Hand-over after the visit to a contractor that maintains power lines and masts in the hills.

They need an electric heavy-lift cargo drone to carry tools, insulators and crates to sites that no vehicle reaches. Today they hire helicopters. They will use it themselves and supply it to partner firms, 120 aircraft a year in all.

What it has to do:
- Lift 30 kg slung underneath and let it go by radio under full load. Their slings end in a steel ring of 8 mm round bar.
- Weigh no more than 54 kg ready to fly, batteries in, without the load.
- Hover for 12 minutes with the full load and keep a fifth of the charge.
- Come down under control if one motor stops. The load may be dropped first.
- Keep the turning rotors inside a 3.0 m circle, because clearings are small.
- Travel in a van, standing on its own legs, in a space 1.2 m by 1.2 m and 1.1 m high. Two people set it up by hand, without tools.
- Refuse to start unless its frame is fully set up and secured.
- Have batteries that change without tools, with no lift over 15 kg.
- Leave the space under the belly free in flight. Crates up to 0.8 m wide hang close underneath.
- Stand on ground that slopes 10 degrees, and take a touchdown at 0.5 m/s.
- Show the pilot the load and the way ahead, warn of obstacles, and hold position to a few centimetres.
- Work in showers and dust, in air up to 40 °C.

Cost: they compare us with a season of helicopter hire. We need a works cost under 20,000 euros without batteries. Tooling has to pay for itself at 120 a year.

Processes and suppliers are open.

---

**What the loads come to**

I size the structure for 58 kg empty, about 2 kg more than my mass sum below gives, plus the 30 kg load. That is 88 kg, or 863 N. In hover each corner lifts 216 N on average. For climb and gusts I allow 370 N a corner: 4 × 370 / 863 = 1.7 times the weight. That peak thrust is an estimate still to be tested.

**Eight rotors on four arms**

Four large single rotors would fit 1.24 m propellers in the 3.0 m circle and hover on less power. But one stopped motor then means a crash. Eight arms with one rotor each would fit propellers of about 0.83 m, and also beat stacked rotors on power. They need sixteen tubes, eight folding joints and eight latches, and those milled joints are among the dearest pieces. The cost aim settles it: four arms, each with a rotor above and below its pod, turning opposite ways.

If one motor stops, I drop the load. Each corner then needs 58 × 9.81 / 4 = 142 N, and the remaining rotor should give about half of 370 N.

The pods stand on a diagonal of 1,860 mm with 864 mm propellers, so the tips sweep 2,724 mm. The raised feet come up to the height of the lower blades, which pass them about 50 mm away in plan. A 914 mm propeller would halve that gap.

**Motor and battery**

Ideal hover power is 10.6 kW (four discs of 0.586 m², 216 N each). With a rotor efficiency of 0.75 that is 1.77 kW a shaft, or 5.8 N m at 2,900 rpm. The direct-drive motor is rated at 6 N m and 12 N m peak, so loaded hover uses nearly all of its rating, and the front motors, nearer the hook, may pass it. Air therefore enters under the rotating bell and leaves through four 22 mm holes in bell and hub.

With losses the packs give about 300 A. Two 40 Ah packs last 0.8 × 80 / 300 h = 12.8 minutes, and must give 400 A each for full thrust. Packs of 50 Ah would last 16 minutes but weigh 4.7 kg more, and mass is short. One pack of 80 Ah would weigh nearly 19 kg, too much for one lift. Two weigh about 10 kg each with lid and handle. Each drops onto a blind-mate socket, guided by two tapered pins, and is held by two captive wing screws.

**Arms that fold upwards**

Fixed arms leave the pods over 1.4 m apart outside to outside, too wide for the van. Folded down, a pod would hang 447 mm below the joint, and the ground is only 356 mm below the arms. So the arms fold up, 110 degrees, past the upright, where their own weight and a sprung pawl hold them. The blades are first laid back along the arm.

In flight, thrust tries to fold the arm: 370 N × 0.447 m = 165 N m. The hinge pin is on top and a hook lever underneath, 53 mm apart, so the lever carries 3.1 kN. A threaded collar would need several turns and has no definite shut position. The lever turns on an eccentric that sets its draw and takes up wear. A safety catch drops into the fork only when the lever is home, and an inductive switch sees it there. The motors don't arm without all four.

**Aluminium instead of carbon**

Carbon tubes and plates would be lighter, but the cost aim speaks for aluminium. The arms are one extruded 6063 octagon, 42 by 46 mm with a 1.8 mm wall, sawn to two lengths. At the inner screw holes the bending is 370 N × 0.713 m = 264 N m, or 91 MPa without counting the spigot inside. Fork, tongue and lever are milled from 7075.

Two arms of a side meet in a milled root between a 2.5 mm floor and a 2 mm deck. Two milled cross beams, 54.5 mm deep, carry the bending under the packs from side to side. At 370 N × 0.536 m = 198 N m each, their pocketed section sees about 60 MPa.

**Covers at 120 sets a year**

Injection tools for a body 712 mm long would not pay back. Nose, tail, side panels, belly pans and pack lids are vacuum-formed ASA, routed and painted. Flat ABS rims and blocks, bonded on, give all but the lids their screw points.

**Legs out of the crate's way**

Fixed legs would stand in the crate's space. Legs swung straight down would put the feet about 75 mm either side of the centre, and the drone would tip at 9 degrees. So each leg is splayed 23 degrees and swings only 43 degrees. The feet stand about 660 by 370 mm apart, and it tips at about 27 degrees with its centre of mass level with the arms. Raised, the legs lie far above the hook's end.

A worm gear motor turns a 22 mm crank, which pushes the leg through a 72 mm link. Down, the crank rests on a stop pin 6 degrees past dead centre, so landing loads bypass the gears. A leg of 0.6 kg with its weight 0.18 m out needs 1.1 N m. The crank turns 167 degrees for the leg's 43, so the motor sees about 0.3 N m on average, 0.4 at worst, and gives 1.5.

A rubber bush in the link, 1,500 N/mm, is the spring. Link force is 5.6 times foot force, so each foot has 1,500 / 5.6² = 48 N/mm. At 0.5 m/s under 55.5 kg that gives 3 g.

**Letting go of 30 kg**

The ring goes up a 10 mm slot and hangs on an 8 mm stainless pin, held in a PTFE-lined bush on each side of the slot. A servo crank with 7 mm throw draws the pin 14 mm, until its tip is level with the slot's edge. Shut, the crank is at dead centre, so the load can't drive it. Dry, the pin needs 270 N, which is 1.9 N m before friction in the yoke. The servo is rated at 2 N m and 6 N m peak. It exceeds its rating only in mid-stroke, and the whole half turn takes about half a second.

**Sensors, cables and weather**

A zoom camera looks down from a turned barrel. Radar and pilot camera stand in the nose, with one satellite receiver there and one in the tail. Nose and tail are sealed with gaskets and breathe through water-repellent vents.

Each motor has its own 8 AWG pair inside the arm. The cables cross the fold in a braided sleeve through rounded 21 mm mouths and lie in loose coils in the tubes. This gives 60 mm of slack where folding takes 51.

**Building and servicing it**

Sockets, busbars, posts and deck go on the floor first, then roots, beams and the four leg units, built aside. Arms, covers and payload tray follow; propellers and packs come last. The bay covers over busbars and fuses slide out sideways past the legs.

**Check against the brief**

- Load 30 kg: to be tested; arms and beams are sized for it, at 91 and 60 MPa against yield at about 170 and 240. Fatigue at the arms' screw holes has still to be worked out.
- Mass 54 kg: missed. Packs 19.5, arms with pods 10.4, rotors 7.2, legs 2.4 and frame 14 make 53.5 kg. The cables come on top: sixteen motor leads of about 1.05 m at 0.1 kg/m weigh 1.7 kg, and the thinner ones about 0.3. That makes 55.5 kg, or 56.1 with the motor fuses named below. This is the price of aluminium. Before release 2.1 kg must be milled out of frame and rotors. Where has to be worked out; the solid hub caps, 1.0 kg together, come first. The first aircraft must then be weighed.
- Hover 12 minutes: estimate 12.8 at sea level and 15 °C, 12.3 in the thinner air at 40 °C; to be tested, with the motors' temperature at 40 °C. Height costs more time: the buyer must be asked how high the sites lie.
- One motor stopped: to be tested, with the load dropped.
- Rotor circle 3.0 m: met, 2.72 m.
- Van space 1.2 by 1.2 by 1.1 m: met, about 0.85 by 1.0 by 0.9 m, legs down.
- Set-up by hand: met; latches, pawls and blades need no tool, the levers are set to shut with 100 N, and without packs two people lift 36 kg.
- No start unless secured: missed. The switch at each arm's latch sees the catch, not the arm: with the arm up, the lever can be swung home empty and the catch drops in. Before release a second switch must see each tongue shut against its fork; then to be tested.
- Batteries: met, about 10 kg a lift of the 15 allowed, and wing screws.
- Release under load: to be tested. The servo works above its rating.
- Ring of 8 mm bar: met, slot 10 mm.
- Space under the belly: met with legs up; they stay about 180 mm above the hook's end, and nothing reaches below it.
- Slope 10 degrees: met, tips at about 27. The hook clears flat ground by only 41 mm, so stones and stubble are a risk. Before release the legs must be made to swing further down. Stopped at 48 degrees below level instead of 40, they would give the hook about 78 mm, but narrow the stance to about 600 by 345 mm, lower the 27 degrees to about 23 and raise the 3 g at touchdown to about 3.2. Link, crank stops and feet for that still have to be worked out.
- Touchdown 0.5 m/s: 3 g by calculation, to be tested.
- Cameras, radar, position: fitted; accuracy to be tested.
- Showers and dust: to be tested. The motors are open to the air.
- Cost: not costed. Quotes must still show a works cost under 20,000 euros without batteries, and that forming tools and extrusion die pay for themselves at 120 a year. Four arms, extruded tubes, formed covers and pieces shared between corners serve it.

One more hazard is open: the motor leads have no fuses of their own and rely on the fuses in the packs, which carry all eight motors, so a shorted lead could burn before they blow. Before release each lead needs its own fuse at the busbar; all eight may add 0.6 kg at most, and whether they fit at the lugs, which stand 11 mm apart, has to be checked. None of the changes due before release is in the model yet: it still has legs that swing only 43 degrees, motor leads without their own fuses, no switch that sees the arms themselves, and frame and rotors at their full weight.

design.py (build123d, millimetres) builds the pieces and their assembly, and ends with product, the parts list, where each made piece names the folder of its shop programs. Its other words: bodies: what moves as one, the first standing still; joins: how the copies of a body hold; joints: a tree, each at 0 in the pose drawn; stops: copies that meet at the end of a range; loops: pins that close a linkage; springs: their two ends; cables: drawn only; order: each copy with the way it comes from, and how far; show: about six seconds of the product at work; carries: the load of its use; yearly: how many are made in a year; spec: the ratings, loads, sizes and flows of such a product; drives: what moves each axis; tools: tool points with their payload; balances: it walks, flies, swims or balances. Part 1 of 4:

FILE: design.py
import math
from functools import cache

from build123d import *


# Heights count from the plane of the arms; x points to the nose.
HOVER = 315  # that plane above the lowest point, the cargo hook
DIAGONAL = 1860

# Metric threads: pitch, tap drill, clearance hole
PITCH = {2.5: 0.45, 3: 0.5, 4: 0.7, 5: 0.8, 6: 1.0}
CORE = {2.5: 2.05, 3: 2.5, 4: 3.3, 5: 4.2, 6: 5.0}
CLEAR = {2.5: 2.9, 3: 3.4, 4: 4.5, 5: 5.5, 6: 6.6}
SINK_D = {3: 6.72, 5: 11.2}  # heads of ISO 10642
LEAD, BREAK = 0.5, 0.3  # lead-in chamfer and broken edge
RUN = 0.04  # play of a running or sliding pin
BOND, GLUE_LINE = 0.2, 0.1  # play of a bonded spigot, and of a bonded face
TIGHT = 0.02  # a hole for a pressed dowel is this much under size

# Arms: the two of one side meet in a vee
ARM_ANGLE = 36
POD_XY = DIAGONAL / 2 * math.cos(math.radians(45))
ARM_L = POD_XY / math.cos(math.radians(ARM_ANGLE))
VEE_Y = POD_XY - ARM_L * math.sin(math.radians(ARM_ANGLE))
ARM_W, ARM_H, ARM_C = 42, 46, 8
ARM_WALL = 1.8
ROOT_S, FOLD_S = 68, 366  # along the arm from the vee: the root's shoulder and the folding joint
SPIGOT_L, SPIGOT_SCREW = 45, 32
WAY_W, WAY_H, WAY_R = 33, 27, 8.5  # cable way through every arm fitting
SLACK_R, SLACK_PITCH, BUNDLE = 10, 88, 3.6  # the cables lie in a loose helix in the tubes

# Arm root
ROOT_IN, ROOT_BLEND = 114, 60
ROOT_TOP, ROOT_WAY = 3, 18  # roof over the cable room, and the way's depth past the shoulder
ROOT_ROOM = [(54, 120), (54, 203), (41, 221), (0, 191)]
BEAM_X, ROOT_BOLTS = 61, (122, 178)

# Folding joint: knuckle on top, latch underneath
SLEEVE_W, SLEEVE_H, SLEEVE_C, SLEEVE_L, TONGUE_L = 44, 48, 6, 60, 16
FOLD_PIN, FOLD_SINK, FOLD_Z, FOLD_RANGE = 8, 12, 26, 110  # the raised arm's weight lies 16 degrees past centre
KNUCKLE_R, KNUCKLE_ROOM, KNUCKLE_L, HEEL = 8, 8.5, 29, 8
FORK_W, FORK_GAP, FORK_SLOT_L, FORK_SLOT_R, FORK_BLEND, TONGUE_W = SLEEVE_W - 2 * SLEEVE_C, 14.25, 15, 3.2, 6.2, 12
FAIRING, FAIRING_W, FAIRING_R = [(1.5, 0), (24, 0), (24, 2), (10, 9), (-4, 9), (-4, 5)], 26, 3  # on the outer arm, behind the knuckle
THROAT_D, THROAT_Z, THROAT_L, THROAT_R, BRAID_D = 21, 3, (36, 18), 3, 19  # the cables cross the joint in a braided sleeve, through round mouths
KEY_D, KEY_L, KEY_PROUD, KEY_AT, KEY_SLOT = 6, 14, 4, (13, -15), 7  # two dowels in the stop face take the arm's twist
LATCH_PIVOT, LATCH_STUD, LATCH_PIN, STUD_SINK, STUD_SHOULDER = -22, 10, 8, 10, 16
LATCH_T, LATCH_NOSE, LATCH_TAIL, LATCH_NOSE_W, LATCH_TAIL_W, LATCH_BORE = 5.8, 46, 93, 30, 18, 15
LATCH_BACK, LATCH_SLOT, LATCH_RAMP, LATCH_DRAW = 22, 8.2, 0.4, 0.04  # the hook's loaded side, its slot, the ramp at its mouth and its draw on the stud
ECCENTRIC, ECCENTRIC_D, ECCENTRIC_SINK, ECCENTRIC_GRIP, ECCENTRIC_HEX = 0.3, 14, 7, 6, (19, 3)  # the latch turns on an eccentric that sets its draw
# Safety catch, a rocker in the lever: x from the lever's pivot, y down from the fork
ROCKER_T, ROCKER_PLAY, ROCKER_PIN = 8, 0.3, 3
CATCH_PIVOT, CATCH_SLOT, CATCH_TOOTH, CATCH_RISE = 64, (24, 76), (28, 34), 2.5
CATCH_TOE, CATCH_END, CATCH_PAD, CATCH_SPRING = 19, 92, (8.3, 11.8), 84
CATCH_POCKET = (10, 9, 3, 1.6)
# Pawl that holds the raised arm, and its tooth on the tongue: from the hinge pin
PAWL = [(-12.6, -8.5), (-13, -1), (-14.6, 6.3), (-9.9, 3.15), (-10.2, 7.5), (-15, 10), (-21, 3.5), (-36, 3.5), (-36, 0.5), (-29, -5), (-21, -5), (-19, -7.6), (-15, -7.6)]
PAWL_PIVOT, PAWL_PIN, PAWL_GRIP, PAWL_SINK, PAWL_SPRING, PAWL_SLOT_L = (-16.5, -4.4), 4, 24, 7, -25, 41
PAWL_TOOTH, TOOTH_R = [(4.4, 6.9), (8, 9.5), (7, 10.4)], 1.6
SPRING_D, SPRING_WIRE, SPRING_COILS, SPRING_FREE, SPRING_L, SPRING_SEAT = 5, 0.5, 5, 11, 8, (5.5, 1.5)  # 4 N as fitted
SWITCH_D, SWITCH_L = 4, 12  # inductive switches at the latches and cranks
SWITCH_PROUD = 0.2  # a leg switch stands out of its cheek, so that it sees the steel pin but not the crank over all of the crank's end play

# Pod and its socket
POD_D, POD_H, POD_BORE, POD_EDGE = 103, 104, 97, 1.5
POD_RIB_D, POD_RIB = 84, (20, 33)
DRAIN_D, DRAIN_L, DRAIN_Z, DRAIN_ANGLE = 2.5, 11, (34.5, -31), 140  # over each controller's plate
POD_FLAT, POD_WINDOW, POD_WINDOW_R = 45, (42, 40), 5.5
FLANGE_W, FLANGE_H, FLANGE_T, FLANGE_SCREWS = 50, 62, 8, (39, 52)
COLLAR_W, COLLAR_H, COLLAR_C, COLLAR_L = 46, 50, 9, 22
SOCKET_S = POD_FLAT + FLANGE_T + COLLAR_L
INNER_ARM_L = FOLD_S - SLEEVE_L - ROOT_S
OUTER_ARM_L = round(ARM_L - SOCKET_S - FOLD_S - TONGUE_L, 1)
LENS_H, LENS_ARC, LENS_T = 65, 53, 1
LAMP_W, LAMP_H, LAMP_SCREWS = 32, 56, [(10, 24), (-10, -24)]
LAMP_SEAT, LAMP_PADS = (LAMP_W + 2, LAMP_H + 2, 3.5), 6
BOARD_T, BOARD_CORNER = 1.6, 3

# Motor, heights from the middle of the pod
BASE_FOOT, BASE_PLATE, BASE_RING_D, BASE_FLANGE_D = 43, (51.5, 54), 88, 99
BASE_SCREW_Z, BASE_SCREW_ANGLES, BASE_SINK = 47, (45, 135, 225, 315), 0.15
BASE_HUB_D, BASE_SEAT_D, BASE_LIP_D = 40, 46, 25
BEARING_ID, BEARING_OD, BEARING_W, BEARING_Z = 15, 28, 7, (52, 73)  # 6902
STATOR_D, STATOR_Z, STATOR_H, STATOR_SLOTS = 90, 60, 20, 24
STATOR_TOOTH, SLOT_LINER, COIL_L = (12, 4.6), 0.3, 9  # parallel teeth and tapered slots, in insulated laminations of 0.2
COIL_R, COIL_END, PHASE_ANGLES, PHASE_HOLE = 37.5, 3.5, (-15, 0, 15), 7
MAGNET_OD, MAGNET_ID, MAGNET_Z, MAGNET_H, POLES = 99.4, 91, 59, 22, 28
BELL_RIM, BELL_TOP, BELL_T, BELL_BORE, BELL_STEP_D = 57, 92, 3, 99.5, 98
AIR_D, AIR_AT = 22, (25.5, 26.5)  # four holes through bell and hub; air comes in under the bell's rim and is flung out between hub and cap
SHAFT_END, SHAFT_BORE, SHAFT_SHOULDER_D, SHAFT_FILLET, SHAFT_FLANGE_D, SHAFT_FLANGE_Z = 48, 8, 18, 0.3, 35, 84
PILOT_D, PILOT_TOP, PRESS = 12, 97, 0.03
CLIP_GROOVE_D, CLIP_GROOVE_W, CLIP_T, SHIM_T = 14.3, 1.1, 1, 1  # DIN 471, 15 x 1; shims take up the end play
JOURNAL = 15.01  # m5
ESC_PLATE_D, ESC_PLATE_T, ESC_SCREW_R, ESC_PLUG_X, ESC_PLUG_Y, ESC_PLUG_Z = 96, 2.5, 45.2, 10, 12, 10
PHASE_SOCKET_X, PHASE_SOCKETS = -28, (10, 28, 7)  # across the pod from the motor's leads, which are long enough to plug in with the motor lifted

# Propeller: 34 inch, two folding blades
PROP_D, BLADE_R, BLADE_RANGE = 864, 30, 91
BLADE_AZIMUTHS = (28, 28, 28, 92)
HUB_D, HUB_DISC, HUB_SEAT, HUB_TOP = 101, 98, 101, 113
HUB_BAR, HUB_BOSS_D, HUB_SCREW_R = 27, 20, 13
HUB_POCKET, HUB_POCKET_Y = (21, 27), 31.5
CAP_EDGE, CAP_TOP, CAP_ROUND = 117.5, 121, 2
CAP_SCREW_SEAT, CAP_BOLT_SEAT = 117, 116
BLADE_BOLT, BLADE_BOLT_Z, BLADE_WASHER_T = 8, 100, 1
BLADE_ROOT_W, BLADE_ROOT_T, BLADE_SHANK = 31, 9.4, 52
DISC_SPRING = (16, 8.2, 0.4, 0.9)  # DIN 2093 C; pressed to 0.6, it gives each blade 0.4 N m of friction
BLADE_Z = HUB_SEAT + BLADE_WASHER_T + BLADE_ROOT_T / 2
# From the pivot: chord, thickness, pitch angle, chord's middle behind the pitch axis
BLADE_ROWS = [(BLADE_SHANK, 29, 9, 0, 0), (72, 38, 8.5, 9, 2), (105, 60, 7.5, 17, 7), (135, 69, 7, 16, 9), (175, 72, 6.5, 14, 10), (270, 59, 5, 9.5, 7), (350, 43, 3.5, 7.5, 4), (385, 31, 2.5, 7, 4), (PROP_D / 2 - BLADE_R, 14, 1.6, 6.5, 5)]

FLOOR_T, DECK_T = 2.5, 2
FLOOR_TOP, DECK_TOP = -ARM_H / 2, ARM_H / 2 + DECK_T
FLOOR_UNDER = FLOOR_TOP - FLOOR_T
MID_X, FRAME_Y, LOBE_X = 198, 143, 67
FLOOR_NOSE, FLOOR_TAIL = (302.5, 97.5, 19), (-402.5, 107, 32)  # corner and its radius
FLOOR_LOBE = [(LOBE_X, FRAME_Y), (LOBE_X, 202), (47, 229), (0, 195)]
FLOOR_WAY, FLOOR_WAY_Y = (92, 62), 153
FLOOR_VENT, FLOOR_VENT_X = (90, 72), 128
BREATHER_HOLE, BREATHER_D, BREATHER_T = 12, 19, 0.3  # the sealed nose and tail breathe into the pans, and the barometer reads the outside air
DECK_Y, DECK_LOBE_Y = 129, 185
POST_X, POST_D, POST_TOP, LOCK_POST_D = 186, 12, 128, 10
BEAM_T, BEAM_WEB, BEAM_KEEL, BEAM_KNEE, BEAM_END, BEAM_SLOPE = 10, 2, -80, 130, 198, 30
BEAM_POCKETS = [(0, 92), (104, 22), (151, 38)]  # middle and length
BEAM_CHORD, BEAM_CORNER = 7, 5.5
BAY_T, BAY_SCREWS = 1.5, (68, 118)
GROMMET_HOLE, GROMMET_BORE, LANE_Y, LANE_Z, GROMMET_X = 32, 25, 22, -54, 229
LANE_RING, LANE_SLOTS = 9, 12  # the cables round the middle one in a grommet

# Battery packs, sockets and busbars
PACK_L, PACK_W, PACK_Y, PACK_TOP, PAD_T = 346, 110, 57, 128, 4
PACK_BOTTOM = FLOOR_TOP + PAD_T
PAD_L, PAD_W = 100, 24
PACK_LEAD, DIVIDER_TOP, DIVIDER_TABS, DIVIDER_TAB = 8, 40, (18, 68), 16  # the pack's chamfer finds the deck and the divider
DIVIDER_PLAY = 1  # lengthwise in the deck; its tabs in the floor place it
GUIDE_AT, GUIDE_D, GUIDE_L, GUIDE_TIP, GUIDE_PLAY = (150, 45), 12, 40, (4, 10), 0.2  # two pins then centre it, before the socket; off the middle, they stop a pack that is turned round
SOCKET_NOSE, SOCKET_FLANGE, SOCKET_SCREW_X, SOCKET_POLE_X = (56, 18), (88, 28), 37, 17
BLADE_CONTACT = (3, 10, 12)  # plus in the middle and minus at both ends, so that a pack fits either bay
BUS_TOP, BUS_T, BUS_W, BUS_END_W = -38, 5, 22, 16
FUSE_X, FUSE = 44, (14, 36, 14)
LUG_Y, LUG_X, LUG_T, LUG_REACH = 86, (12, 23, 34, 45), 1.7, 18

WALL, SEAM, SKIRT = 2, 0.5, -42
BEYOND = 140  # a formed shape runs this far past its trimmed edges
SKIN_X = MID_X + SEAM + WALL  # nose and tail begin behind their bulkheads
SIDE = [(146, SKIRT), (146, 22), (141, 48), (141, 60), (132, 113), (132, 123)]
VENT = [(35, 78), (134, 78), (145, 106), (58, 106)]
VENT_SLOTS, VENT_FIN, VENT_R, VENT_RIM, VENT_DEEP = 6, 3, 3, 2, 2.5
# Shoulder over the front arm: its outer face, its underside, and at each end x and its top at the side wall and at the outer face
SHOULDER_Y, SHOULDER_UNDER, SHOULDER = 189, -24, [(-12, 32, 30.5), (170, 43, 35)]
SHOULDER_DRAFT, SHOULDER_R, BLEND = 2, 4, 2.5
ARM_GATE, ARM_GATE_TOP, ARM_GATE_R = 140, 26.5, 5.5
BLOCK_X, BLOCK_Y, BLOCK_T, BLOCK_RIM, BLOCK_NOSE = 90, 123, 12, 8, 36
INSERT_HOLE, INSERT_L = 5, 6
# Nose and tail, section by section: half width and height at the seam; x, half width and height at the end; corner radius
NOSE = [(146, SKIRT - BEYOND, 306, 100, SKIRT - BEYOND, 22), (146, -15, 306, 100, -15, 22), (141, 62, 300, 84, 94, 20), (132, 123, 236, 77, 131, 8), (104, 142, 225, 74, 138, 6)]
TAIL, TAIL_LEDGE, LEDGE_ROUND = (154, 64, -406, 110, 43, 35), 9, 4.5
TAIL_ROOF = {"ridge": (-198.5, 102, 146), "tip": (-397, 88, 53), "shoulder": (-198.5, 132, 123), "belt": (-198.5, 132.5, 113), "foot": (-300, 130, 56), "waist": (-198.5, 141, 60)}
CREASE = 8  # blend of the covers' facets
NOSE_SCREWS, TAIL_SCREWS = [(214, 114), (283, 76)], [(-262, 116), (-370, 82)]
RIM_W, RIM_T, RIM_LUG, GASKET_W, GASKET_T, GASKET_GAP = 8, 6, 13, 5, 2, 1.3  # foam squeezed by 35 %
CHIN_W, CHIN_H, CHIN_R = 124, 10, 4  # notch in the nose's skirt
EYE_Z, EYE_D, EYE_X = 68, 20, 299
STOP_AT, STOP_HOLE, STOP_L = (52, 12), 19.5, 37
STOP_WALL, STOP_ROOM = 1.7, 28  # the sheet is drawn thinner where the button is clamped
PAN_KEEL, PAN_LEAN, PAN_R = -84, 11, 5
PAN_RISE = {1: (248, 22), -1: (-325, 22)}  # where each pan's bottom starts to rise, and its angle
PAN_SLOT, PAN_SLOT_X, PAN_SLOT_R = (35, 128), 184, 10
PAN_RIM_T, PAN_ACCESS = 3, 9
LID_TOP, LID_FLAT_X, LID_FLAT_Y, LID_END = 158, 136, 82, 143
LID_NOTCH, NOTCH_DRAFT, LOCK_WAY = 30, 5, 11
LID_SCREWS, LID_THREAD, STRAP_L, STRAP_W, STRAP_T = (204, 34), 14, 390, 22, 5
LOCK_THREAD, LOCK_NECK, LOCK_COLLAR, LOCK_WING, LOCK_WASHER_T = 8, (3.8, 14.5), (10, 4), (22, 4, 8), 0.5  # captive wing screws lock the packs
HANDLE_D, HANDLE_X, HANDLE_FOOT, HANDLE_TOP, HANDLE_SLANT, HANDLE_R = 14, 88, 151, 184, 62, 23
HANDLE_TAP, HANDLE_SLOT = 13, (5.4, 14.6)

# Landing legs; s runs along the leg's heading, t across it, outboard
LEG_PIVOT, LEG_SPLAY = (80, 80, -116), 23
FRONT_LEG_POSE = -4.5
LEG_W, LEG_BOSS_R, LEG_BELLY, LEG_L, LEG_TIP, LEG_EDGE = 26, 18, (50, -20), 328, -13, 3
LEG_CHANNEL, LEG_CORNER, LEG_WEB, LEG_BAYS = 21, 6.5, 3, [(14, 30), (86, 196), (200, 350)]
LEG_RECESS, LEG_RECESS_R, LEG_RECESS_DEEP = [(74, -11), (270, -3), (270, 6), (74, 9)], 3.2, 0.8
LEG_PIN, LEG_BUSH_OD = 10, 12
FOOT = [(0, 19.5), (42, 19.5), (42, -1), (25.3, -15), (0, -15)]
FOOT_W, FOOT_EDGE, FOOT_TOE, FOOT_TENON, FOOT_SCREWS = 29, 4, 4, 28, (7, 21)
SOLE_D, SOLE_T = 20, 3
# Crank and link lie just past their dead centre when the leg is down
HORN, CRANK_R, LINK_L, LINK_PIN = 60, 22, 72, 8
LINK_T, LINK_W, LINK_EYE, LINK_BORE, LINK_WINDOW = 10, 15, 29, 8.03, (34, 82, 17.4, 4.2)
CUSHION_D, CUSHION_L = 22, (16, 17)  # a rubber bush in the link's eye is the leg's spring: with it 0.5 m/s on landing gives 3 g
CRANK_W, CRANK_GAP, CRANK_BRIDGE, CRANK_JOURNAL, CRANK_JOURNAL_L, CRANK_BUSH_L = 20, 10.4, (3.5, 9), 12, 9, 7
CRANK_AXIS, CRANK_UP, CRANK_DEAD, CRANK_LOCK = (56, 55), 65, -96, 6
CRANK_DOWN = CRANK_DEAD - CRANK_LOCK
STOP_PIN, STOP_REACH, SWITCH_LEAD = 4, 19, 6  # each switch sees the crank pin over the last 4 degrees only
CHEEK_TOP, CHEEK_GAP = FLOOR_UNDER - LEG_PIVOT[2], LEG_W + 2.4
MOTOR_CHEEK_T, PLAIN_CHEEK_T = 12, 8
MOTOR_CHEEK_AT, PLAIN_CHEEK_AT = -(CHEEK_GAP + MOTOR_CHEEK_T) / 2, (CHEEK_GAP + PLAIN_CHEEK_T) / 2
MOTOR_CHEEK = [(-18, -24), (12, -24), (22, 10), (50, 26), (88, 36), (88, CHEEK_TOP), (-4, CHEEK_TOP), (-4, 34), (-18, 6)]
MOTOR_CHEEK_WINDOW = [(10, 16), (31, 28), (36, 70), (17, 70)]
PLAIN_CHEEK = [(-12, -12), (12, -12), (70, 44), (70, 66), (32, CHEEK_TOP), (-4, CHEEK_TOP), (-4, 30), (-12, 10)]
PLAIN_CHEEK_WINDOW = [(12, 8), (42, 38), (36, 70), (17, 70)]
MOTOR_CHEEK_SCREWS, PLAIN_CHEEK_SCREWS, PAYLOAD_SCREW = (8, 38, 80), (6, 24), -11
KNEE_END, KNEE_H, KNEE_BOLTS, KNEE_BOLT_S, KNEE_BOLT_Y = 14, 30, (46, 64), 7, 74  # a block ties both cheeks to the cross beam
GEAR_HOLES = [(x, y) for x in (-25, 8) for y in (-9, 9)]  # worm gear motor 46 x 32
GEAR_SHAFT, GEAR_FLAT, GEAR_SINK = 6, 5.5, 3.5

# Payload plate, camera barrel and cargo hook
PLATE_L, PLATE_W, PLATE_T, PLATE_CORNER, PLATE_BEND = 192, 128, 4, 8, 4
TRAY_L, TRAY_Y, TRAY_H = 104, 69, 52  # the turned-up sides: length, inner face, height
PLATE_TOP = LEG_PIVOT[2] + MOTOR_CHEEK[0][1]
PLATE_UNDER = PLATE_TOP - PLATE_T
SERVO_WAY, TRAY_WAY = (55, -24), (9, 6)  # grommets for the leads
BARREL_X, BARREL_D, BARREL_L, BARREL_BORE, BARREL_TOP = -22, 72, 110, 66.9, 3
BARREL_COLLAR_D, BARREL_COLLAR_L = 75, 60
BARREL_THREAD, BARREL_THREAD_L, BARREL_RELIEF = 68, 8, 3  # M68 x 1
RING_L, RING_BORE, RING_MOUTH, GLASS_D, GLASS_T, GLASS_SEAT = 20, 62, 50, 56, 2, 3
CAMERA_SCREWS, CAMERA_WAY, CAMERA_GROMMET = 28, 20, (14, 11)
ALTIMETER_X, ALTIMETER, ALTIMETER_SCREWS = -68, (16, 34, 56), 22
HOOK = [(22, 0), (87, 0), (87, -76), (96, -85), (96, -171), (31, -171), (31, -114), (22, -105)]  # from the plate's underside
HOOK_WINDOW = [(30, -22), (68, -22), (68, -82)]
HOOK_T, HOOK_SLOT_X, HOOK_SLOT_W, HOOK_SLOT_TOP, HOOK_SCREWS = 14, 47, 10, -117, (32, 77)
RELEASE_Z, RELEASE_D, RELEASE_TIP, RELEASE_L = -160, 8, 38, 57
SLIDE_D, SLIDE_L, SLIDES = 10, 8, (34, 52, 88)  # the pin runs in three PTFE-lined bushes
SERVO_AT, PEG_D, PEG_L, PEG_SLOT = (74, -131), 4, 16, 4.2
SERVO_L, SERVO_W, SERVO_AX, SERVO_HOLES, SERVO_SPLINE = 40.4, 20, 10.1, (49.5, 10), 5.9
SPLINE_Z, SPLINE_TOP, DISC_D, DISC_TOP, THROW = 12.4, 15.4, 20, 16.4, 7  # the servo's 25-tooth disc horn, M3 on a 14 circle
YOKE_W, YOKE_ARM, YOKE_T, YOKE_GAP, YOKE_DEEP, YOKE_ROOM = 12, 35, 3, 2, 5.5, (19, 3.2)
ANTENNA_AT, ANTENNA_D, ANTENNA_END, ANTENNA_STUD = (-300, 33), 26, -168, 6

# Avionics
FC_X, FC_SCREWS, BUFFER_H, BUFFER_TAP, BUFFER_WAIST = 237, (40, 96), 20, 6, 7
MAST_X, MAST_TOP, MAST_FOOT, MAST_BACK, MAST_W, MAST_T, MAST_BEND = 268, 88, 294, 210, 70, 2, 2
MAST_SCREWS, RADAR_Z, RADAR_SCREWS, EYE_SCREWS, MAST_WAY, RTK_X = (284, 22), 20, 50, 16, 9, 230
RADAR_WAY_Z = 38
TAIL_RTK_X, TAIL_RTK_POST = -362, 40
HUB_X, HUB_BOARD, HUB_SCREWS, HUB_POST = -290, (84, 124), (74, 114), 25
UNIT_AT, UNIT, UNIT_SCREWS = (-280, 88), (66, 34, 26), 50  # converter and radio
FEED_AT, FEED_UNIT, FEED_SCREWS = (240, -80), (44, 24, 14), 30  # the flight controller's own supply
HUB_TOP_FACE, PLUG_H, PLUG_PITCH = FLOOR_TOP + HUB_POST + BOARD_T, 8, 2.5
# Latching sockets on the hub board: x, y, series and poles. Two that take the same plug have the same pin order
HUB_PLUGS = {
    "front left arm": (35, 9, "XA", 5), "rear left arm": (35, 26, "XA", 5), "front right arm": (35, -9, "XA", 5), "rear right arm": (35, -26, "XA", 5),
    "flight controller": (24, 0, "XA", 15), "left pack": (24, 32, "XA", 7), "right pack": (24, -32, "XA", 7), "servo": (35, -42, "XA", 3), "altimeter": (35, 43, "XA", 4), "RTK": (-29, 0, "XA", 4),
    "front left leg": (12, 14, "XA", 6), "rear left leg": (12, 38, "XA", 6), "front right leg": (12, -14, "XA", 6), "rear right leg": (12, -38, "XA", 6),
    "left stop": (-35, 45, "XA", 2), "right stop": (-35, 34, "XA", 2), "zoom camera": (20, 54, "Micro-Fit", 4), "radio": (-22, 52, "Micro-Fit", 4), "supply": (-24, -51, "VH", 4)}


def polar(radius, angle):
    return Vector(radius * math.cos(math.radians(angle)), radius * math.sin(math.radians(angle)))


def both_sides(points):
    return [(x, side * y) for x, y in points for side in (1, -1)]


def grid(length, width):
    return both_sides([(length / 2, width / 2), (-length / 2, width / 2)])


def facing(origin, normal, x_dir=None):
    """A place whose z axis is the normal."""
    return Location(Plane(origin=origin, x_dir=x_dir, z_dir=normal))


def outline(points, radius=0, only=None):
    """A polygon; its corners, or only the listed ones, are rounded."""
    face = Face(Wire.make_polygon(points))
    corners = [v for v in face.vertices() if only is None or any((Vector(v) - Vector(p)).length < 0.01 for p in only)]
    face = face.fillet_2d(radius, corners) if radius else face
    return -face if face.normal_at().Z < 0 else face


def octagon_points(width, height, corner):
    half = [(width / 2 - corner, -height / 2), (width / 2, corner - height / 2), (width / 2, height / 2 - corner), (width / 2 - corner, height / 2)]
    return half + [(-x, -y) for x, y in half]


def arm_points(inset=0):
    return octagon_points(ARM_W - 2 * inset, ARM_H - 2 * inset, ARM_C - 2 * inset * math.tan(math.radians(22.5)))


def turned(profile, radius=0, only=()):
    """Revolves a profile of (diameter, z) about z; the listed corners are rounded."""
    with BuildPart() as body:
        with BuildSketch(Plane.XZ):
            add(outline([(d / 2, z) for d, z in profile], radius, [(d / 2, z) for d, z in only]))
        revolve(axis=Axis.Z)
    return body.part


def tube_profile(outer, bore, start, end, edge=BREAK):
    return [(bore, start), (outer - 2 * edge, start), (outer, start + edge), (outer, end - edge), (outer - 2 * edge, end), (bore, end)]


def bore(diameter, depth, mode=Mode.SUBTRACT):
    """A flat-bottomed hole below each current location."""
    Cylinder(diameter / 2, depth, align=(Align.CENTER, Align.CENTER, Align.MAX), mode=mode)


def post(diameter, height):
    Cylinder(diameter / 2, height, align=(Align.CENTER, Align.CENTER, Align.MIN))


def block(length, width, height, mode=Mode.ADD):
    Box(length, width, height, align=(Align.CENTER, Align.CENTER, Align.MIN), mode=mode)


def lead_in(diameter):
    Cone(diameter / 2, diameter / 2 + LEAD, LEAD, align=(Align.CENTER, Align.CENTER, Align.MAX), mode=Mode.SUBTRACT)


def drill_depth(size, depth):
    return depth + 3 * PITCH[size]


def tapped(size, depth):
    """A blind thread, drilled three pitches deeper."""
    bore(size, depth)
    bore(CORE[size], drill_depth(size, depth))


def edge_seat(x, y, way):
    return facing((x, y, 0), (0, way, 0))


def at_height(z, points):
    return Locations(*[(x, y, z) for x, y in points])


# ---------------------------------------------------------------- arms

@cache
def spigot():
    """The end of a fitting that is bonded into an arm tube; it runs along x from its shoulder."""
    with BuildPart() as plug:
        extrude(Plane.YZ * outline(arm_points(ARM_WALL + BOND / 2)), SPIGOT_L)
        chamfer(plug.faces().sort_by(Axis.X)[-1].edges(), LEAD)
        with Locations((SPIGOT_SCREW, 0, ARM_H / 2)):
            bore(4, ARM_H)
    return plug.part


@cache
def cable_way(start, end):
    with BuildPart() as way:
        with BuildSketch(Plane.YZ.offset(start)):
            RectangleRounded(WAY_W, WAY_H, WAY_R)
        extrude(amount=end - start)
    return way.part


@cache
def throat(length):
    """The round end of the cable way, from a stop face along x."""
    edge = (THROAT_D, 0)
    with BuildPart() as way:
        with Locations(facing((0, 0, THROAT_Z), (1, 0, 0))):
            add(turned([(0, -1), (THROAT_D + 3 * THROAT_R, -1), (THROAT_D + 3 * THROAT_R, 0), edge, (THROAT_D, length), (0, length)], THROAT_R, [edge]))
    return way.part


def arm_tube(length, last_hole):
    with BuildPart() as tube:
        with BuildSketch(Plane.YZ):
            add(outline(arm_points()))
            add(outline(arm_points(ARM_WALL)), mode=Mode.SUBTRACT)
        extrude(amount=length)
        for x, depth in ((SPIGOT_SCREW, ARM_H), (length - SPIGOT_SCREW, last_hole)):
            with Locations((x, 0, ARM_H / 2)):
                bore(CLEAR[4], depth)
    return tube.part


@cache
def make_inner_arm():
    """No screw head stands under its outer end, where the latch lies."""
    return arm_tube(INNER_ARM_L, ARM_H / 2)


@cache
def make_outer_arm():
    return arm_tube(OUTER_ARM_L, ARM_H)


ROOT_SHOULDERS = [Pos(0, VEE_Y) * Rot(0, 0, angle) * Pos(ROOT_S, 0) for angle in (ARM_ANGLE, 180 - ARM_ANGLE)]
ROOT_VEE = Vector(0, VEE_Y + ARM_W / 2 / math.cos(math.radians(ARM_ANGLE)))
ROOT_BOLT_HOLES = [(side * BEAM_X, y) for side in (1, -1) for y in ROOT_BOLTS]


def across_x(half):
    """Closes half an outline, which ends on the y axis, with its mirror image."""
    return half + [(-x, y) for x, y in half[-2::-1]]


@cache
def make_arm_root():
    inner, outer = [(ROOT_SHOULDERS[0] * Pos(0, side * ARM_W / 2)).position for side in (-1, 1)]
    vee = (0, ROOT_VEE.Y)
    plan = outline(across_x([(inner.X, ROOT_IN), (inner.X, inner.Y), (outer.X, outer.Y), vee]), ROOT_BLEND, [vee])
    with BuildPart() as root:
        extrude(plan, ARM_H / 2, both=True)
        chamfer([e for e in root.edges() if abs(e.center().Z) > 1 and abs(e.center().X) < outer.X and e.center().Y > VEE_Y], ARM_C)
        with Locations(*ROOT_SHOULDERS):
            add(spigot())
            add(cable_way(-ROOT_WAY, SPIGOT_L), mode=Mode.SUBTRACT)
        extrude(Pos(0, 0, -ARM_H / 2) * outline(across_x(ROOT_ROOM), WAY_R), ARM_H - ROOT_TOP, mode=Mode.SUBTRACT)
        with at_height(ARM_H / 2, ROOT_BOLT_HOLES):
            bore(CLEAR[6], ARM_H)
    return root.part


def knuckle_seats(width):
    return [facing((0, side * width / 2, FOLD_Z), (0, side, 0)) for side in (1, -1)]


SLEEVE = octagon_points(SLEEVE_W, SLEEVE_H, SLEEVE_C)
KEY_SEATS = [facing((0, side * KEY_AT[0], KEY_AT[1]), (1, 0, 0), (0, 0, 1)) for side in (1, -1)]
PAWL_SEATS = [Pos(PAWL_PIVOT[0], 0, PAWL_PIVOT[1]) * seat for seat in knuckle_seats(PAWL_GRIP)]
SLOT_FLOOR, CATCH_X = FOLD_Z - KNUCKLE_ROOM, LATCH_PIVOT - sum(CATCH_TOOTH) / 2
LATCH_THREAD = SLEEVE_H / 2 + THROAT_Z - THROAT_D / 4  # through, into the throat


@cache
def fork_knuckle():
    """Seen from the side."""
    with BuildSketch() as side:
        with BuildLine():
            nose = CenterArc((0, FOLD_Z), KNUCKLE_R, -90, 200)
            Polyline(nose @ 1, (-KNUCKLE_L, SLEEVE_H / 2), (-KNUCKLE_L, FOLD_Z - KNUCKLE_R), nose @ 0)
        make_face()
    return side.sketch


@cache
def make_hinge_fork():
    """The inboard half of the folding joint; its stop face is x = 0."""
    with BuildPart() as blends:
        feet = [(side * FORK_W / 2, SLEEVE_H / 2) for side in (1, -1)]
        extrude(Plane.YZ * outline(SLEEVE[:4] + [(y, SLEEVE_H) for y, z in feet] + SLEEVE[4:], FORK_BLEND, feet), -KNUCKLE_L)
        extrude(Plane.XZ * fork_knuckle(), SLEEVE_W, both=True, mode=Mode.INTERSECT)
    with BuildPart() as fork:
        extrude(Plane.YZ * outline(SLEEVE), -SLEEVE_L)
        with Locations(Pos(-SLEEVE_L, 0) * Rot(0, 0, 180)):
            add(spigot())
        extrude(Plane.XZ * fork_knuckle(), FORK_W / 2, both=True)
        add(blends.part)
        with BuildSketch(Plane.XY.offset(SLOT_FLOOR)):
            RectangleRounded(2 * FORK_SLOT_L, FORK_GAP, FORK_SLOT_R)
            RectangleRounded(2 * PAWL_SLOT_L, ROCKER_T + ROCKER_PLAY, FORK_SLOT_R)
        extrude(amount=SLEEVE_H, mode=Mode.SUBTRACT)
        with Locations((PAWL_SPRING, 0, SLOT_FLOOR)):
            bore(*SPRING_SEAT)
        with Locations(knuckle_seats(FORK_W)[1]):
            Cylinder((FOLD_PIN - TIGHT) / 2, 2 * SLEEVE_W, mode=Mode.SUBTRACT)
            add(turned([(0, -LEAD - FOLD_PIN / 2), (FOLD_SINK, (FOLD_SINK - FOLD_PIN) / 2 - LEAD), (FOLD_SINK, SLEEVE_C), (0, SLEEVE_C)]), mode=Mode.SUBTRACT)
        with Locations(*PAWL_SEATS):
            bore(PAWL_PIN - TIGHT, PAWL_GRIP)
            Cylinder(PAWL_SINK / 2, SLEEVE_W, align=(Align.CENTER, Align.CENTER, Align.MIN), mode=Mode.SUBTRACT)
        add([cable_way(-SLEEVE_L - SPIGOT_L, -THROAT_L[0]), Rot(0, 0, 180) * throat(THROAT_L[0])], mode=Mode.SUBTRACT)
        with BuildSketch(*[Plane(seat) for seat in KEY_SEATS]):
            SlotOverall(KEY_SLOT, KEY_D + RUN)
        extrude(amount=-KEY_PROUD - LEAD, mode=Mode.SUBTRACT)
        with Locations(Pos(LATCH_PIVOT, ECCENTRIC, -SLEEVE_H / 2) * Rot(180, 0, 0)):
            bore(ECCENTRIC_D, ECCENTRIC_SINK)
            bore(6, LATCH_THREAD)
        with BuildSketch(Plane.XY.offset(-SLEEVE_H / 2)):
            with Locations((CATCH_X, 0)):
                RectangleRounded(*CATCH_POCKET[:2], CATCH_POCKET[3])
        extrude(amount=CATCH_POCKET[2], mode=Mode.SUBTRACT)
        with Locations((CATCH_X, 0, 0)):
            bore(SWITCH_D + GLUE_LINE, SLEEVE_H)
    return fork.part


@cache
def tongue_knuckle():
    """Seen from the side. When the arm is up, its heel comes down in the fork's slot and the pawl drops over its tooth."""
    heel = Vector(0, FOLD_Z) + polar(KNUCKLE_ROOM, 270 - FOLD_RANGE) + polar(HEEL, 180 - FOLD_RANGE)
    tooth = [(x, FOLD_Z + z) for x, z in PAWL_TOOTH]
    with BuildSketch() as side:
        with BuildLine():
            nose = CenterArc((0, FOLD_Z), KNUCKLE_R, 270 - FOLD_RANGE, FOLD_RANGE)
            Polyline(nose @ 1, (TONGUE_L, FOLD_Z - KNUCKLE_R), (TONGUE_L, SLEEVE_H / 2), *tooth, heel, nose @ 0)
        make_face()
        fillet(side.vertices().sort_by_distance(tooth[0])[0], TOOTH_R)
    return side.sketch


@cache
def make_hinge_tongue():
    """The outboard half; its stop face is x = 0."""
    with BuildPart() as tongue:
        extrude(Plane.YZ * outline(SLEEVE), TONGUE_L)
        with Locations((TONGUE_L, 0, 0)):
            add(spigot())
        with Locations(*knuckle_seats(SLEEVE_W)):
            bore(2 * KNUCKLE_ROOM, (SLEEVE_W - TONGUE_W) / 2)
        extrude(Plane.XZ * tongue_knuckle(), TONGUE_W / 2, both=True)
        with Locations(*knuckle_seats(TONGUE_W)):
            bore(FOLD_PIN + 2, TONGUE_W)
            lead_in(FOLD_PIN + 2)
        add([cable_way(THROAT_L[1], TONGUE_L + SPIGOT_L), throat(THROAT_L[1])], mode=Mode.SUBTRACT)
        with Locations(*[seat * Rot(180, 0, 0) for seat in KEY_SEATS]):
            bore(KEY_D - TIGHT, KEY_L - KEY_PROUD + 2)
        with Locations(Pos(LATCH_STUD, 0, -SLEEVE_H / 2) * Rot(180, 0, 0)):
            bore(LATCH_PIN, STUD_SINK)
            bore(6, LATCH_THREAD)
    return tongue.part


@cache
def make_knuckle_fairing():
    """Drawn flat: x along the arm, y up from the tube."""
    with BuildPart() as fairing:
        extrude(outline(FAIRING, FAIRING_R, FAIRING[3:5]), FAIRING_W / 2, both=True)
    return fairing.part


def rocker_swing(arm, drop):
    """How far a rocker turns until a corner, that far from its pin, meets a face that far below the pin."""
    return math.degrees(math.asin(drop / arm.length) - math.atan2(arm.Y, arm.X))


PAWL_RANGE = round(rocker_swing(Vector(PAWL_PIVOT) - Vector(PAWL[9]), PAWL_PIVOT[1] + KNUCKLE_ROOM), 1)
PAWL_SPRING_TOP = SPRING_L - SPRING_SEAT[1] - KNUCKLE_ROOM


@cache
def make_arm_pawl():
    """Drawn flat about the hinge pin. The rising arm lifts its hook; a thumb on its tail lets the arm down."""
    with BuildPart() as pawl:
        with BuildSketch():
            add(outline(PAWL, 1.05, [PAWL[2], PAWL[5], PAWL[7], PAWL[10]]))
            with Locations(PAWL_PIVOT):
                Circle((PAWL_PIN + 0.03) / 2, mode=Mode.SUBTRACT)
        extrude(amount=ROCKER_T / 2, both=True)
        with Locations(edge_seat(PAWL_SPRING, PAWL[9][1], -1)):
            bore(SPRING_SEAT[0], PAWL_SPRING_TOP - PAWL[9][1])
    return pawl.part


def clip_pin_profile(size, grip, groove, clip):
    """A headed pin, from its head's underside down, with a DIN 6799 groove."""
    shank, end, head = size - RUN, -grip - clip - 2.5, size + 4
    return [(0, end), (shank - 2 * LEAD, end), (shank, end + LEAD), (shank, -grip - clip), (groove, -grip - clip), (groove, -grip), (shank, -grip), (shank, 0), (head, 0), (head, 2 - LEAD), (head - 2 * LEAD, 2), (0, 2)]


LATCH_REACH = LATCH_STUD - LATCH_PIVOT
LATCH_RANGE = round(180 - math.degrees(math.asin((LATCH_TAIL_W + LATCH_PIN) / 2 / LATCH_REACH)), 1)
CATCH_SEAT = facing((CATCH_PIVOT, LATCH_TAIL_W / 2, LATCH_T / 2), (0, 1, 0))
CATCH_SPRING_TOP = CATCH_PAD[0] + SPRING_SEAT[1] - SPRING_L
CATCH_RANGE = round(rocker_swing(Vector(CATCH_END - CATCH_PIVOT, LATCH_T / 2 - CATCH_PAD[0]), -LATCH_T / 2), 1)


@cache
def make_latch():
    """A hook lever. A ramp draws the joint tight; then the slot is an arc about the pivot, so that no load opens it, and the safety catch locks it."""
    nose, tail = LATCH_NOSE_W / 2, LATCH_TAIL_W / 2
    handle = [(LATCH_NOSE / 2, tail), (LATCH_TAIL, tail)]
    middle = LATCH_REACH + (LATCH_PIN - LATCH_SLOT) / 2 - LATCH_DRAW
    with BuildPart() as latch:
        with BuildSketch():
            add(outline([(-LATCH_NOSE, nose), (0, nose), *mirrored(handle), (0, -LATCH_BACK), (-LATCH_NOSE, -LATCH_BACK)], 6))
            SlotArc(Edge.make_circle(middle, start_angle=140, end_angle=180), LATCH_SLOT, mode=Mode.SUBTRACT)
            SlotArc(Edge.make_three_point_arc(*[polar(middle + k * LATCH_RAMP, 170 - 15 * k) for k in range(3)]), LATCH_PIN, mode=Mode.SUBTRACT)
            Circle(LATCH_BORE / 2, mode=Mode.SUBTRACT)
            with Locations((sum(CATCH_SLOT) / 2, 0)):
                RectangleRounded(CATCH_SLOT[1] - CATCH_SLOT[0], ROCKER_T + ROCKER_PLAY, CATCH_POCKET[3], mode=Mode.SUBTRACT)
        extrude(amount=LATCH_T)
        with Locations(CATCH_SEAT):
            bore(ROCKER_PIN - TIGHT, LATCH_TAIL_W)
        with Locations((CATCH_SPRING, 0, LATCH_T)):
            bore(SPRING_SEAT[0], LATCH_T - CATCH_SPRING_TOP)
    return latch.part


@cache
def make_safety_catch():
    """Drawn flat. Its tooth drops into the fork when the lever is home; the fork's chamfer lifts it on the way. A finger on its pad frees it."""
    (near, far), (pad, back), knee = CATCH_TOOTH, CATCH_PAD, CATCH_SLOT[1] - 3
    inner = [(near, LATCH_T), (far, 0.3), (knee, pad), (CATCH_PIVOT - 6, pad)]
    with BuildPart() as catch:
        with BuildSketch():
            add(outline([(CATCH_TOE, pad), (CATCH_TOE, LATCH_T), inner[0], (near, -CATCH_RISE), (far, -CATCH_RISE), inner[1], (knee, 0.3), inner[2], (CATCH_END, pad), (CATCH_END, back), (knee - 4, back), inner[3]], CATCH_POCKET[3], inner))
            with Locations((CATCH_PIVOT, LATCH_T / 2)):
                Circle((ROCKER_PIN + 0.03) / 2, mode=Mode.SUBTRACT)
        extrude(amount=ROCKER_T / 2, both=True)
        with Locations(edge_seat(CATCH_SPRING, pad, -1)):
            bore(*SPRING_SEAT)
    return catch.part


@cache
def make_latch_eccentric():
    """z = 0 is the fork's underside. It is turned by its hexagon until the lever shuts with 100 N, and clamped by its screw; the stop faces then stay shut in hover."""
    flats, height = ECCENTRIC_HEX
    with BuildPart() as eccentric:
        with Locations((0, ECCENTRIC, -ECCENTRIC_SINK)):
            post(ECCENTRIC_D - RUN, ECCENTRIC_SINK + ECCENTRIC_GRIP)
        with Locations((0, 0, GLUE_LINE)):
            post(LATCH_BORE - RUN, ECCENTRIC_GRIP)
        with BuildSketch(Plane.XY.offset(ECCENTRIC_GRIP)):
            RegularPolygon(flats / 2, 6, major_radius=False)
        extrude(amount=height)
        with Locations((0, ECCENTRIC, ECCENTRIC_GRIP + height)):
            bore(CLEAR[6], SLEEVE_H)
    return eccentric.part


@cache
def make_rocker_spring():
    return make_ring(SPRING_D, SPRING_D - 2 * SPRING_WIRE, 0, SPRING_L)


@cache
def make_pod_socket():
    """Its shoulder for the tube is x = 0."""
    back = -COLLAR_L - FLANGE_T
    with BuildPart() as socket:
        with BuildSketch(Plane.YZ.offset(back)):
            RectangleRounded(FLANGE_W, FLANGE_H, 4)
            with GridLocations(*FLANGE_SCREWS, 2, 2):
                Circle(CLEAR[4] / 2, mode=Mode.SUBTRACT)
        extrude(amount=FLANGE_T)
        extrude(Plane.YZ * outline(octagon_points(COLLAR_W, COLLAR_H, COLLAR_C)), -COLLAR_L)
        add(spigot())
        add(cable_way(back, SPIGOT_L), mode=Mode.SUBTRACT)
    return socket.part


# ---------------------------------------------------------------- pods and motors

POD_END = POD_H / 2
POD_HALF = [(POD_D, POD_END - POD_EDGE), (POD_D - 2 * POD_EDGE, POD_END), (POD_BORE + 2 * LEAD, POD_END), (POD_BORE, POD_END - LEAD), (POD_BORE, POD_RIB[1]), (POD_RIB_D, POD_RIB[1]), (POD_RIB_D, POD_RIB[0]), (POD_BORE, POD_RIB[0])]
POD_PROFILE = POD_HALF + [(d, -z) for d, z in POD_HALF[::-1]]
POD_ENDS = [Location(), Rot(180, 0, 0)]
POD_ARM_FACE, POD_LAMP_FACE = facing((-POD_FLAT, 0, 0), (-1, 0, 0), (0, -1, 0)), facing((POD_FLAT, 0, 0), (1, 0, 0), (0, 1, 0))
BASE_SCREW_SEATS = [facing(polar(POD_D / 2 - BASE_SINK, a) + (0, 0, BASE_SCREW_Z), polar(1, a)) for a in BASE_SCREW_ANGLES]
POD_DRAINS = [facing(polar(POD_D / 2, DRAIN_ANGLE) + (0, 0, z), polar(1, DRAIN_ANGLE)) for z in DRAIN_Z]
ESC_SCREW_HOLES = both_sides([(0, ESC_SCREW_R)])


@cache
def make_pod():
    """The arm comes from -x; the lamp looks to +x."""
    with BuildPart() as pod:
        add(turned(POD_PROFILE))
        with Locations(POD_ARM_FACE):
            block(POD_D, FLANGE_H + BOND, 10, Mode.SUBTRACT)
            with GridLocations(*FLANGE_SCREWS, 2, 2):
                bore(4, 12)
        with BuildSketch(Plane(POD_ARM_FACE)):
            RectangleRounded(*POD_WINDOW, POD_WINDOW_R)
        extrude(amount=-POD_WINDOW_R, mode=Mode.SUBTRACT)
        with BuildSketch(Plane(POD_LAMP_FACE)):
            RectangleRounded(*LAMP_SEAT)
        extrude(amount=10, mode=Mode.SUBTRACT)
        with Locations(*[POD_LAMP_FACE * Pos(x, y) for x, y in LAMP_SCREWS]):
            bore(2.5, 8)
        with Locations(*[end * Pos(x, y, POD_RIB[1]) for end in POD_ENDS for x, y in ESC_SCREW_HOLES]):
            tapped(3, 7)
        with Locations(*POD_DRAINS):
            bore(DRAIN_D, DRAIN_L)
        with Locations(*[end * seat for end in POD_ENDS for seat in BASE_SCREW_SEATS]):
            bore(CLEAR[3], 5)
            with Locations((0, 0, 1)):
                Cone(0, SINK_D[3] / 2 + 1, SINK_D[3] / 2 + 1, align=(Align.CENTER, Align.CENTER, Align.MAX), mode=Mode.SUBTRACT)
    return pod.part


@cache
def make_lens():
    with BuildPart() as lens:
        with BuildSketch(Plane(origin=(0, 0, 0), x_dir=polar(1, -LENS_ARC / 2), z_dir=polar(1, -LENS_ARC / 2 - 90))):
            with Locations(((POD_D + LENS_T) / 2, 0)):
                Rectangle(LENS_T, LENS_H)
        revolve(axis=Axis.Z, revolution_arc=LENS_ARC)
    return lens.part


def bare_board(length, width, holes, hole):
    with BuildPart() as board:
        with BuildSketch():
            RectangleRounded(length, width, BOARD_CORNER)
            with Locations(*holes):
                Circle(hole / 2, mode=Mode.SUBTRACT)
        extrude(amount=BOARD_T)
    return board.part


@cache
def make_lamp_board():
    return bare_board(LAMP_W, LAMP_H, LAMP_SCREWS, 2.7)

BASE_TOP, BASE_SPIGOT_D, BASE_BOND_D = BEARING_Z[1] + BEARING_W, POD_BORE - 0.06, BASE_HUB_D - 0.06
BEARING_SEAT = BEARING_OD + 0.02  # H7 for 6902 C3 bearings, whose outer rings slide in and are bonded; only the inner rings are pressed
BASE_PROFILE = [
    (BASE_RING_D, BASE_FOOT), (BASE_SPIGOT_D - 2 * LEAD, BASE_FOOT), (BASE_SPIGOT_D, BASE_FOOT + LEAD), (BASE_SPIGOT_D, POD_END), (BASE_FLANGE_D, POD_END),
    (BASE_FLANGE_D, BASE_PLATE[1]), (BASE_SEAT_D, BASE_PLATE[1]), (BASE_SEAT_D, STATOR_Z), (BASE_BOND_D, STATOR_Z), (BASE_BOND_D, BASE_TOP - LEAD), (BASE_BOND_D - 2 * LEAD, BASE_TOP),
    (BEARING_SEAT + 2 * LEAD, BASE_TOP), (BEARING_SEAT, BASE_TOP - LEAD), (BEARING_SEAT, BEARING_Z[1]), (BASE_LIP_D, BEARING_Z[1]), (BASE_LIP_D, BEARING_Z[0] + BEARING_W),
    (BEARING_SEAT, BEARING_Z[0] + BEARING_W), (BEARING_SEAT, BASE_PLATE[0] + LEAD), (BEARING_SEAT + 2 * LEAD, BASE_PLATE[0]), (BASE_RING_D, BASE_PLATE[0])]
PHASE_HOLES = [tuple(polar(COIL_R, a))[:2] for a in PHASE_ANGLES]


@cache
def make_motor_base():
    with BuildPart() as base:
        add(turned(BASE_PROFILE))
        with Locations(*BASE_SCREW_SEATS):
            bore(3, 10)
        with at_height(BASE_PLATE[1], PHASE_HOLES):
            bore(PHASE_HOLE, 4)
    return base.part


BELL_UNDER, BELL_STEP = BELL_TOP - BELL_T, MAGNET_Z + MAGNET_H
BELL_PROFILE = [
    (BELL_BORE + 0.6, BELL_RIM), (POD_D - 2, BELL_RIM), (POD_D, BELL_RIM + 1), (POD_D, BELL_TOP - 1), (POD_D - 2, BELL_TOP), (PILOT_D, BELL_TOP), (PILOT_D, BELL_UNDER + LEAD),
    (PILOT_D + 2 * LEAD, BELL_UNDER), (BELL_STEP_D, BELL_UNDER), (BELL_STEP_D, BELL_STEP), (BELL_BORE, BELL_STEP), (BELL_BORE, BELL_RIM + 0.3)]
HUB_SCREW_HOLES = [tuple(polar(HUB_SCREW_R, 45 + 90 * k))[:2] for k in range(4)]
AIR_HOLES = grid(2 * AIR_AT[0], 2 * AIR_AT[1])
BLADE_PIVOTS = [(BLADE_R, 0), (-BLADE_R, 0)]


@cache
def make_bell():
    with BuildPart() as bell:
        add(turned(BELL_PROFILE))
        with at_height(BELL_TOP, HUB_SCREW_HOLES):
            bore(CLEAR[4], BELL_T)
        with at_height(BELL_TOP, AIR_HOLES):
            bore(AIR_D, BELL_T)
        with at_height(BELL_TOP, BLADE_PIVOTS):
            bore(CLEAR[6], BELL_T)
    return bell.part


CLIP_TOP = BEARING_Z[0] - SHIM_T
CLIP_GROOVE = CLIP_TOP - CLIP_T, CLIP_TOP - CLIP_T + CLIP_GROOVE_W
SHAFT_PROFILE = [
    (SHAFT_BORE, SHAFT_END), (JOURNAL - 2 * LEAD, SHAFT_END), (JOURNAL, SHAFT_END + LEAD), (JOURNAL, CLIP_GROOVE[0]), (CLIP_GROOVE_D, CLIP_GROOVE[0]),
    (CLIP_GROOVE_D, CLIP_GROOVE[1]), (JOURNAL, CLIP_GROOVE[1]), (JOURNAL, BASE_TOP), (SHAFT_SHOULDER_D, BASE_TOP), (SHAFT_SHOULDER_D, SHAFT_FLANGE_Z), (SHAFT_FLANGE_D, SHAFT_FLANGE_Z),
    (SHAFT_FLANGE_D, BELL_UNDER), (PILOT_D + PRESS, BELL_UNDER), (PILOT_D + PRESS, BELL_TOP - LEAD), (PILOT_D - RUN, BELL_TOP), (PILOT_D - RUN, PILOT_TOP - LEAD), (PILOT_D - RUN - 2 * LEAD, PILOT_TOP), (SHAFT_BORE, PILOT_TOP)]


@cache
def make_rotor_shaft():
    with BuildPart() as shaft:
        add(turned(SHAFT_PROFILE, SHAFT_FILLET, [(JOURNAL, BASE_TOP)]))
        with at_height(BELL_UNDER, HUB_SCREW_HOLES):
            bore(4, BELL_UNDER - SHAFT_FLANGE_Z)
    return shaft.part


HUB_PROFILE = [(PILOT_D + 2 * LEAD, BELL_TOP), (HUB_D - 2 * LEAD, BELL_TOP), (HUB_D, BELL_TOP + LEAD), (HUB_D, HUB_TOP), (PILOT_D, HUB_TOP), (PILOT_D, BELL_TOP + LEAD)]


@cache
def make_propeller_hub():
    """A disc with a bar across it; a blade lies on each side of the bar."""
    with BuildPart() as hub:
        add(turned(HUB_PROFILE))
        with at_height(HUB_SEAT, [(side * (HUB_BAR + HUB_D) / 2, 0) for side in (1, -1)]):
            block(HUB_D, HUB_D + 1, HUB_TOP, Mode.SUBTRACT)
        with BuildSketch(Plane.XY.offset(HUB_DISC)):
            Circle(HUB_D)
            Rectangle(HUB_BAR, 2 * HUB_D, mode=Mode.SUBTRACT)
            with Locations(*BLADE_PIVOTS):
                Circle(HUB_BOSS_D / 2, mode=Mode.SUBTRACT)
        extrude(amount=HUB_SEAT - HUB_DISC, mode=Mode.SUBTRACT)
        with BuildSketch(Plane.XY.offset(HUB_TOP)):
            with Locations(*both_sides([(0, HUB_POCKET_Y)])):
                RectangleRounded(*HUB_POCKET, 5.5)
        extrude(amount=BELL_TOP + 2 - HUB_TOP, mode=Mode.SUBTRACT)
        with at_height(HUB_TOP, HUB_SCREW_HOLES):
            bore(CLEAR[4], HUB_TOP - BELL_TOP)
        with at_height(HUB_DISC, AIR_HOLES):
            bore(AIR_D, HUB_DISC)
        with at_height(HUB_SEAT, BLADE_PIVOTS):
            bore(BLADE_BOLT, HUB_SEAT - BLADE_BOLT_Z)
            bore(6, HUB_SEAT)
    return hub.part


CAP_DOME_R = ((HUB_D / 2) ** 2 + (CAP_TOP - CAP_EDGE) ** 2) / 2 / (CAP_TOP - CAP_EDGE)
CAP_BOLT_BORE, CAP_SCREW_BORE = 14, 8


@cache
def make_hub_cap():
    with BuildPart() as cap:
        with BuildSketch(Plane.XZ) as half:
            with BuildLine():
                Polyline((0, CAP_TOP), (0, HUB_TOP), (HUB_D / 2, HUB_TOP), (HUB_D / 2, CAP_EDGE))
                RadiusArc((0, CAP_TOP), (HUB_D / 2, CAP_EDGE), CAP_DOME_R)
            make_face()
            fillet(half.vertices().sort_by_distance((HUB_D / 2, CAP_EDGE))[0], CAP_ROUND)
        revolve(axis=Axis.Z)
        with at_height(CAP_TOP, HUB_SCREW_HOLES):
            bore(CLEAR[4], CAP_TOP)
            bore(CAP_SCREW_BORE, CAP_TOP - CAP_SCREW_SEAT)
        with at_height(CAP_TOP, BLADE_PIVOTS):
            bore(BLADE_BOLT + 0.1, CAP_TOP)
            bore(CAP_BOLT_BORE, CAP_TOP - CAP_BOLT_SEAT)
    return cap.part


# ---------------------------------------------------------------- landing legs

def crank_pin(crank):
    return Vector(CRANK_AXIS) + polar(CRANK_R, crank)


def elbow(start, first, end, second):
    """The angle of the first of two hinged bars that reach from start to end, bent clockwise."""
    way = end - start
    return math.degrees(math.atan2(way.Y, way.X) - math.acos((first ** 2 + way.length ** 2 - second ** 2) / (2 * first * way.length)))


def leg_angle(crank):
    return elbow(Vector(0, 0), HORN, crank_pin(crank), LINK_L)


def crank_angle(leg):
    horn = polar(HORN, leg)
    way = horn + polar(LINK_L, elbow(horn, LINK_L, Vector(CRANK_AXIS), CRANK_R)) - Vector(CRANK_AXIS)
    return math.degrees(math.atan2(way.Y, way.X))


FRONT_CRANK = crank_angle(FRONT_LEG_POSE)
STOP_PINS = [tuple(Vector(CRANK_AXIS) + polar(STOP_REACH, a) + polar((CRANK_W + STOP_PIN) / 2, a + side))[:2] for a, side in ((CRANK_UP, 90), (CRANK_DOWN, -90))]
CRANK_SWITCHES = [tuple(crank_pin(a))[:2] for a in (CRANK_UP + SWITCH_LEAD, CRANK_DOWN - SWITCH_LEAD)]
KNEE_HOLES = [(KNEE_BOLT_S, up) for up in KNEE_BOLTS]
GEAR_SCREW_HOLES = [(CRANK_AXIS[0] - x, CRANK_AXIS[1] + y) for x, y in GEAR_HOLES]
CHEEK_TAP, PAYLOAD_TAP, GEAR_SINK_D = 11, 11, 6.5


@cache
def make_motor_cheek():
    """The same on both faces, so that one shape serves all four legs."""
    half = MOTOR_CHEEK_T / 2
    with BuildPart() as cheek:
        with BuildSketch():
            add(outline(MOTOR_CHEEK, 6, MOTOR_CHEEK[2:5] + MOTOR_CHEEK[7:]))
            add(outline(MOTOR_CHEEK_WINDOW, 5.5), mode=Mode.SUBTRACT)
        extrude(amount=half, both=True)
        for diameter, spots in ((LEG_PIN, [(0, 0)]), (CRANK_JOURNAL + 2, [CRANK_AXIS]), (STOP_PIN - TIGHT, STOP_PINS), (CLEAR[3], GEAR_SCREW_HOLES), (SWITCH_D + GLUE_LINE, CRANK_SWITCHES), (CLEAR[5], KNEE_HOLES)):
            with at_height(half, spots):
                bore(diameter, MOTOR_CHEEK_T)
        for side in (1, -1):
            with Locations(*[facing((x, y, side * half), (0, 0, side)) for x, y in GEAR_SCREW_HOLES]):
                bore(GEAR_SINK_D, GEAR_SINK)
            for diameter, (x, y) in ((LEG_PIN, (0, 0)), (CRANK_JOURNAL + 2, CRANK_AXIS)):
                with Locations(facing((x, y, side * half), (0, 0, side))):
                    lead_in(diameter)
        with Locations(*[edge_seat(s, CHEEK_TOP, 1) for s in MOTOR_CHEEK_SCREWS]):
            tapped(4, CHEEK_TAP)
        with Locations(edge_seat(PAYLOAD_SCREW, MOTOR_CHEEK[0][1], -1)):
            tapped(5, PAYLOAD_TAP)
    return cheek.part


@cache
def make_plain_cheek():
    with BuildPart() as cheek:
        with BuildSketch():
            add(outline(PLAIN_CHEEK, 10, PLAIN_CHEEK[:4] + PLAIN_CHEEK[6:]))
            add(outline(PLAIN_CHEEK_WINDOW, 5.5), mode=Mode.SUBTRACT)
            with Locations(*KNEE_HOLES):
                Circle(CLEAR[5] / 2, mode=Mode.SUBTRACT)
        extrude(amount=PLAIN_CHEEK_T / 2, both=True)
        for diameter, (x, y) in ((LEG_PIN, (0, 0)), (CRANK_JOURNAL + 2, CRANK_AXIS)):
            with Locations(*[facing((x, y, side * PLAIN_CHEEK_T / 2), (0, 0, side)) for side in (1, -1)]):
                bore(diameter, PLAIN_CHEEK_T)
                lead_in(diameter)
        with Locations(*[edge_seat(s, CHEEK_TOP, 1) for s in PLAIN_CHEEK_SCREWS]):
            tapped(4, CHEEK_TAP)
    return cheek.part


BEAM_FACE, KNEE_Z, KNEE_TAP = BEAM_X + BEAM_T / 2, sum(KNEE_BOLTS) / 2, 11
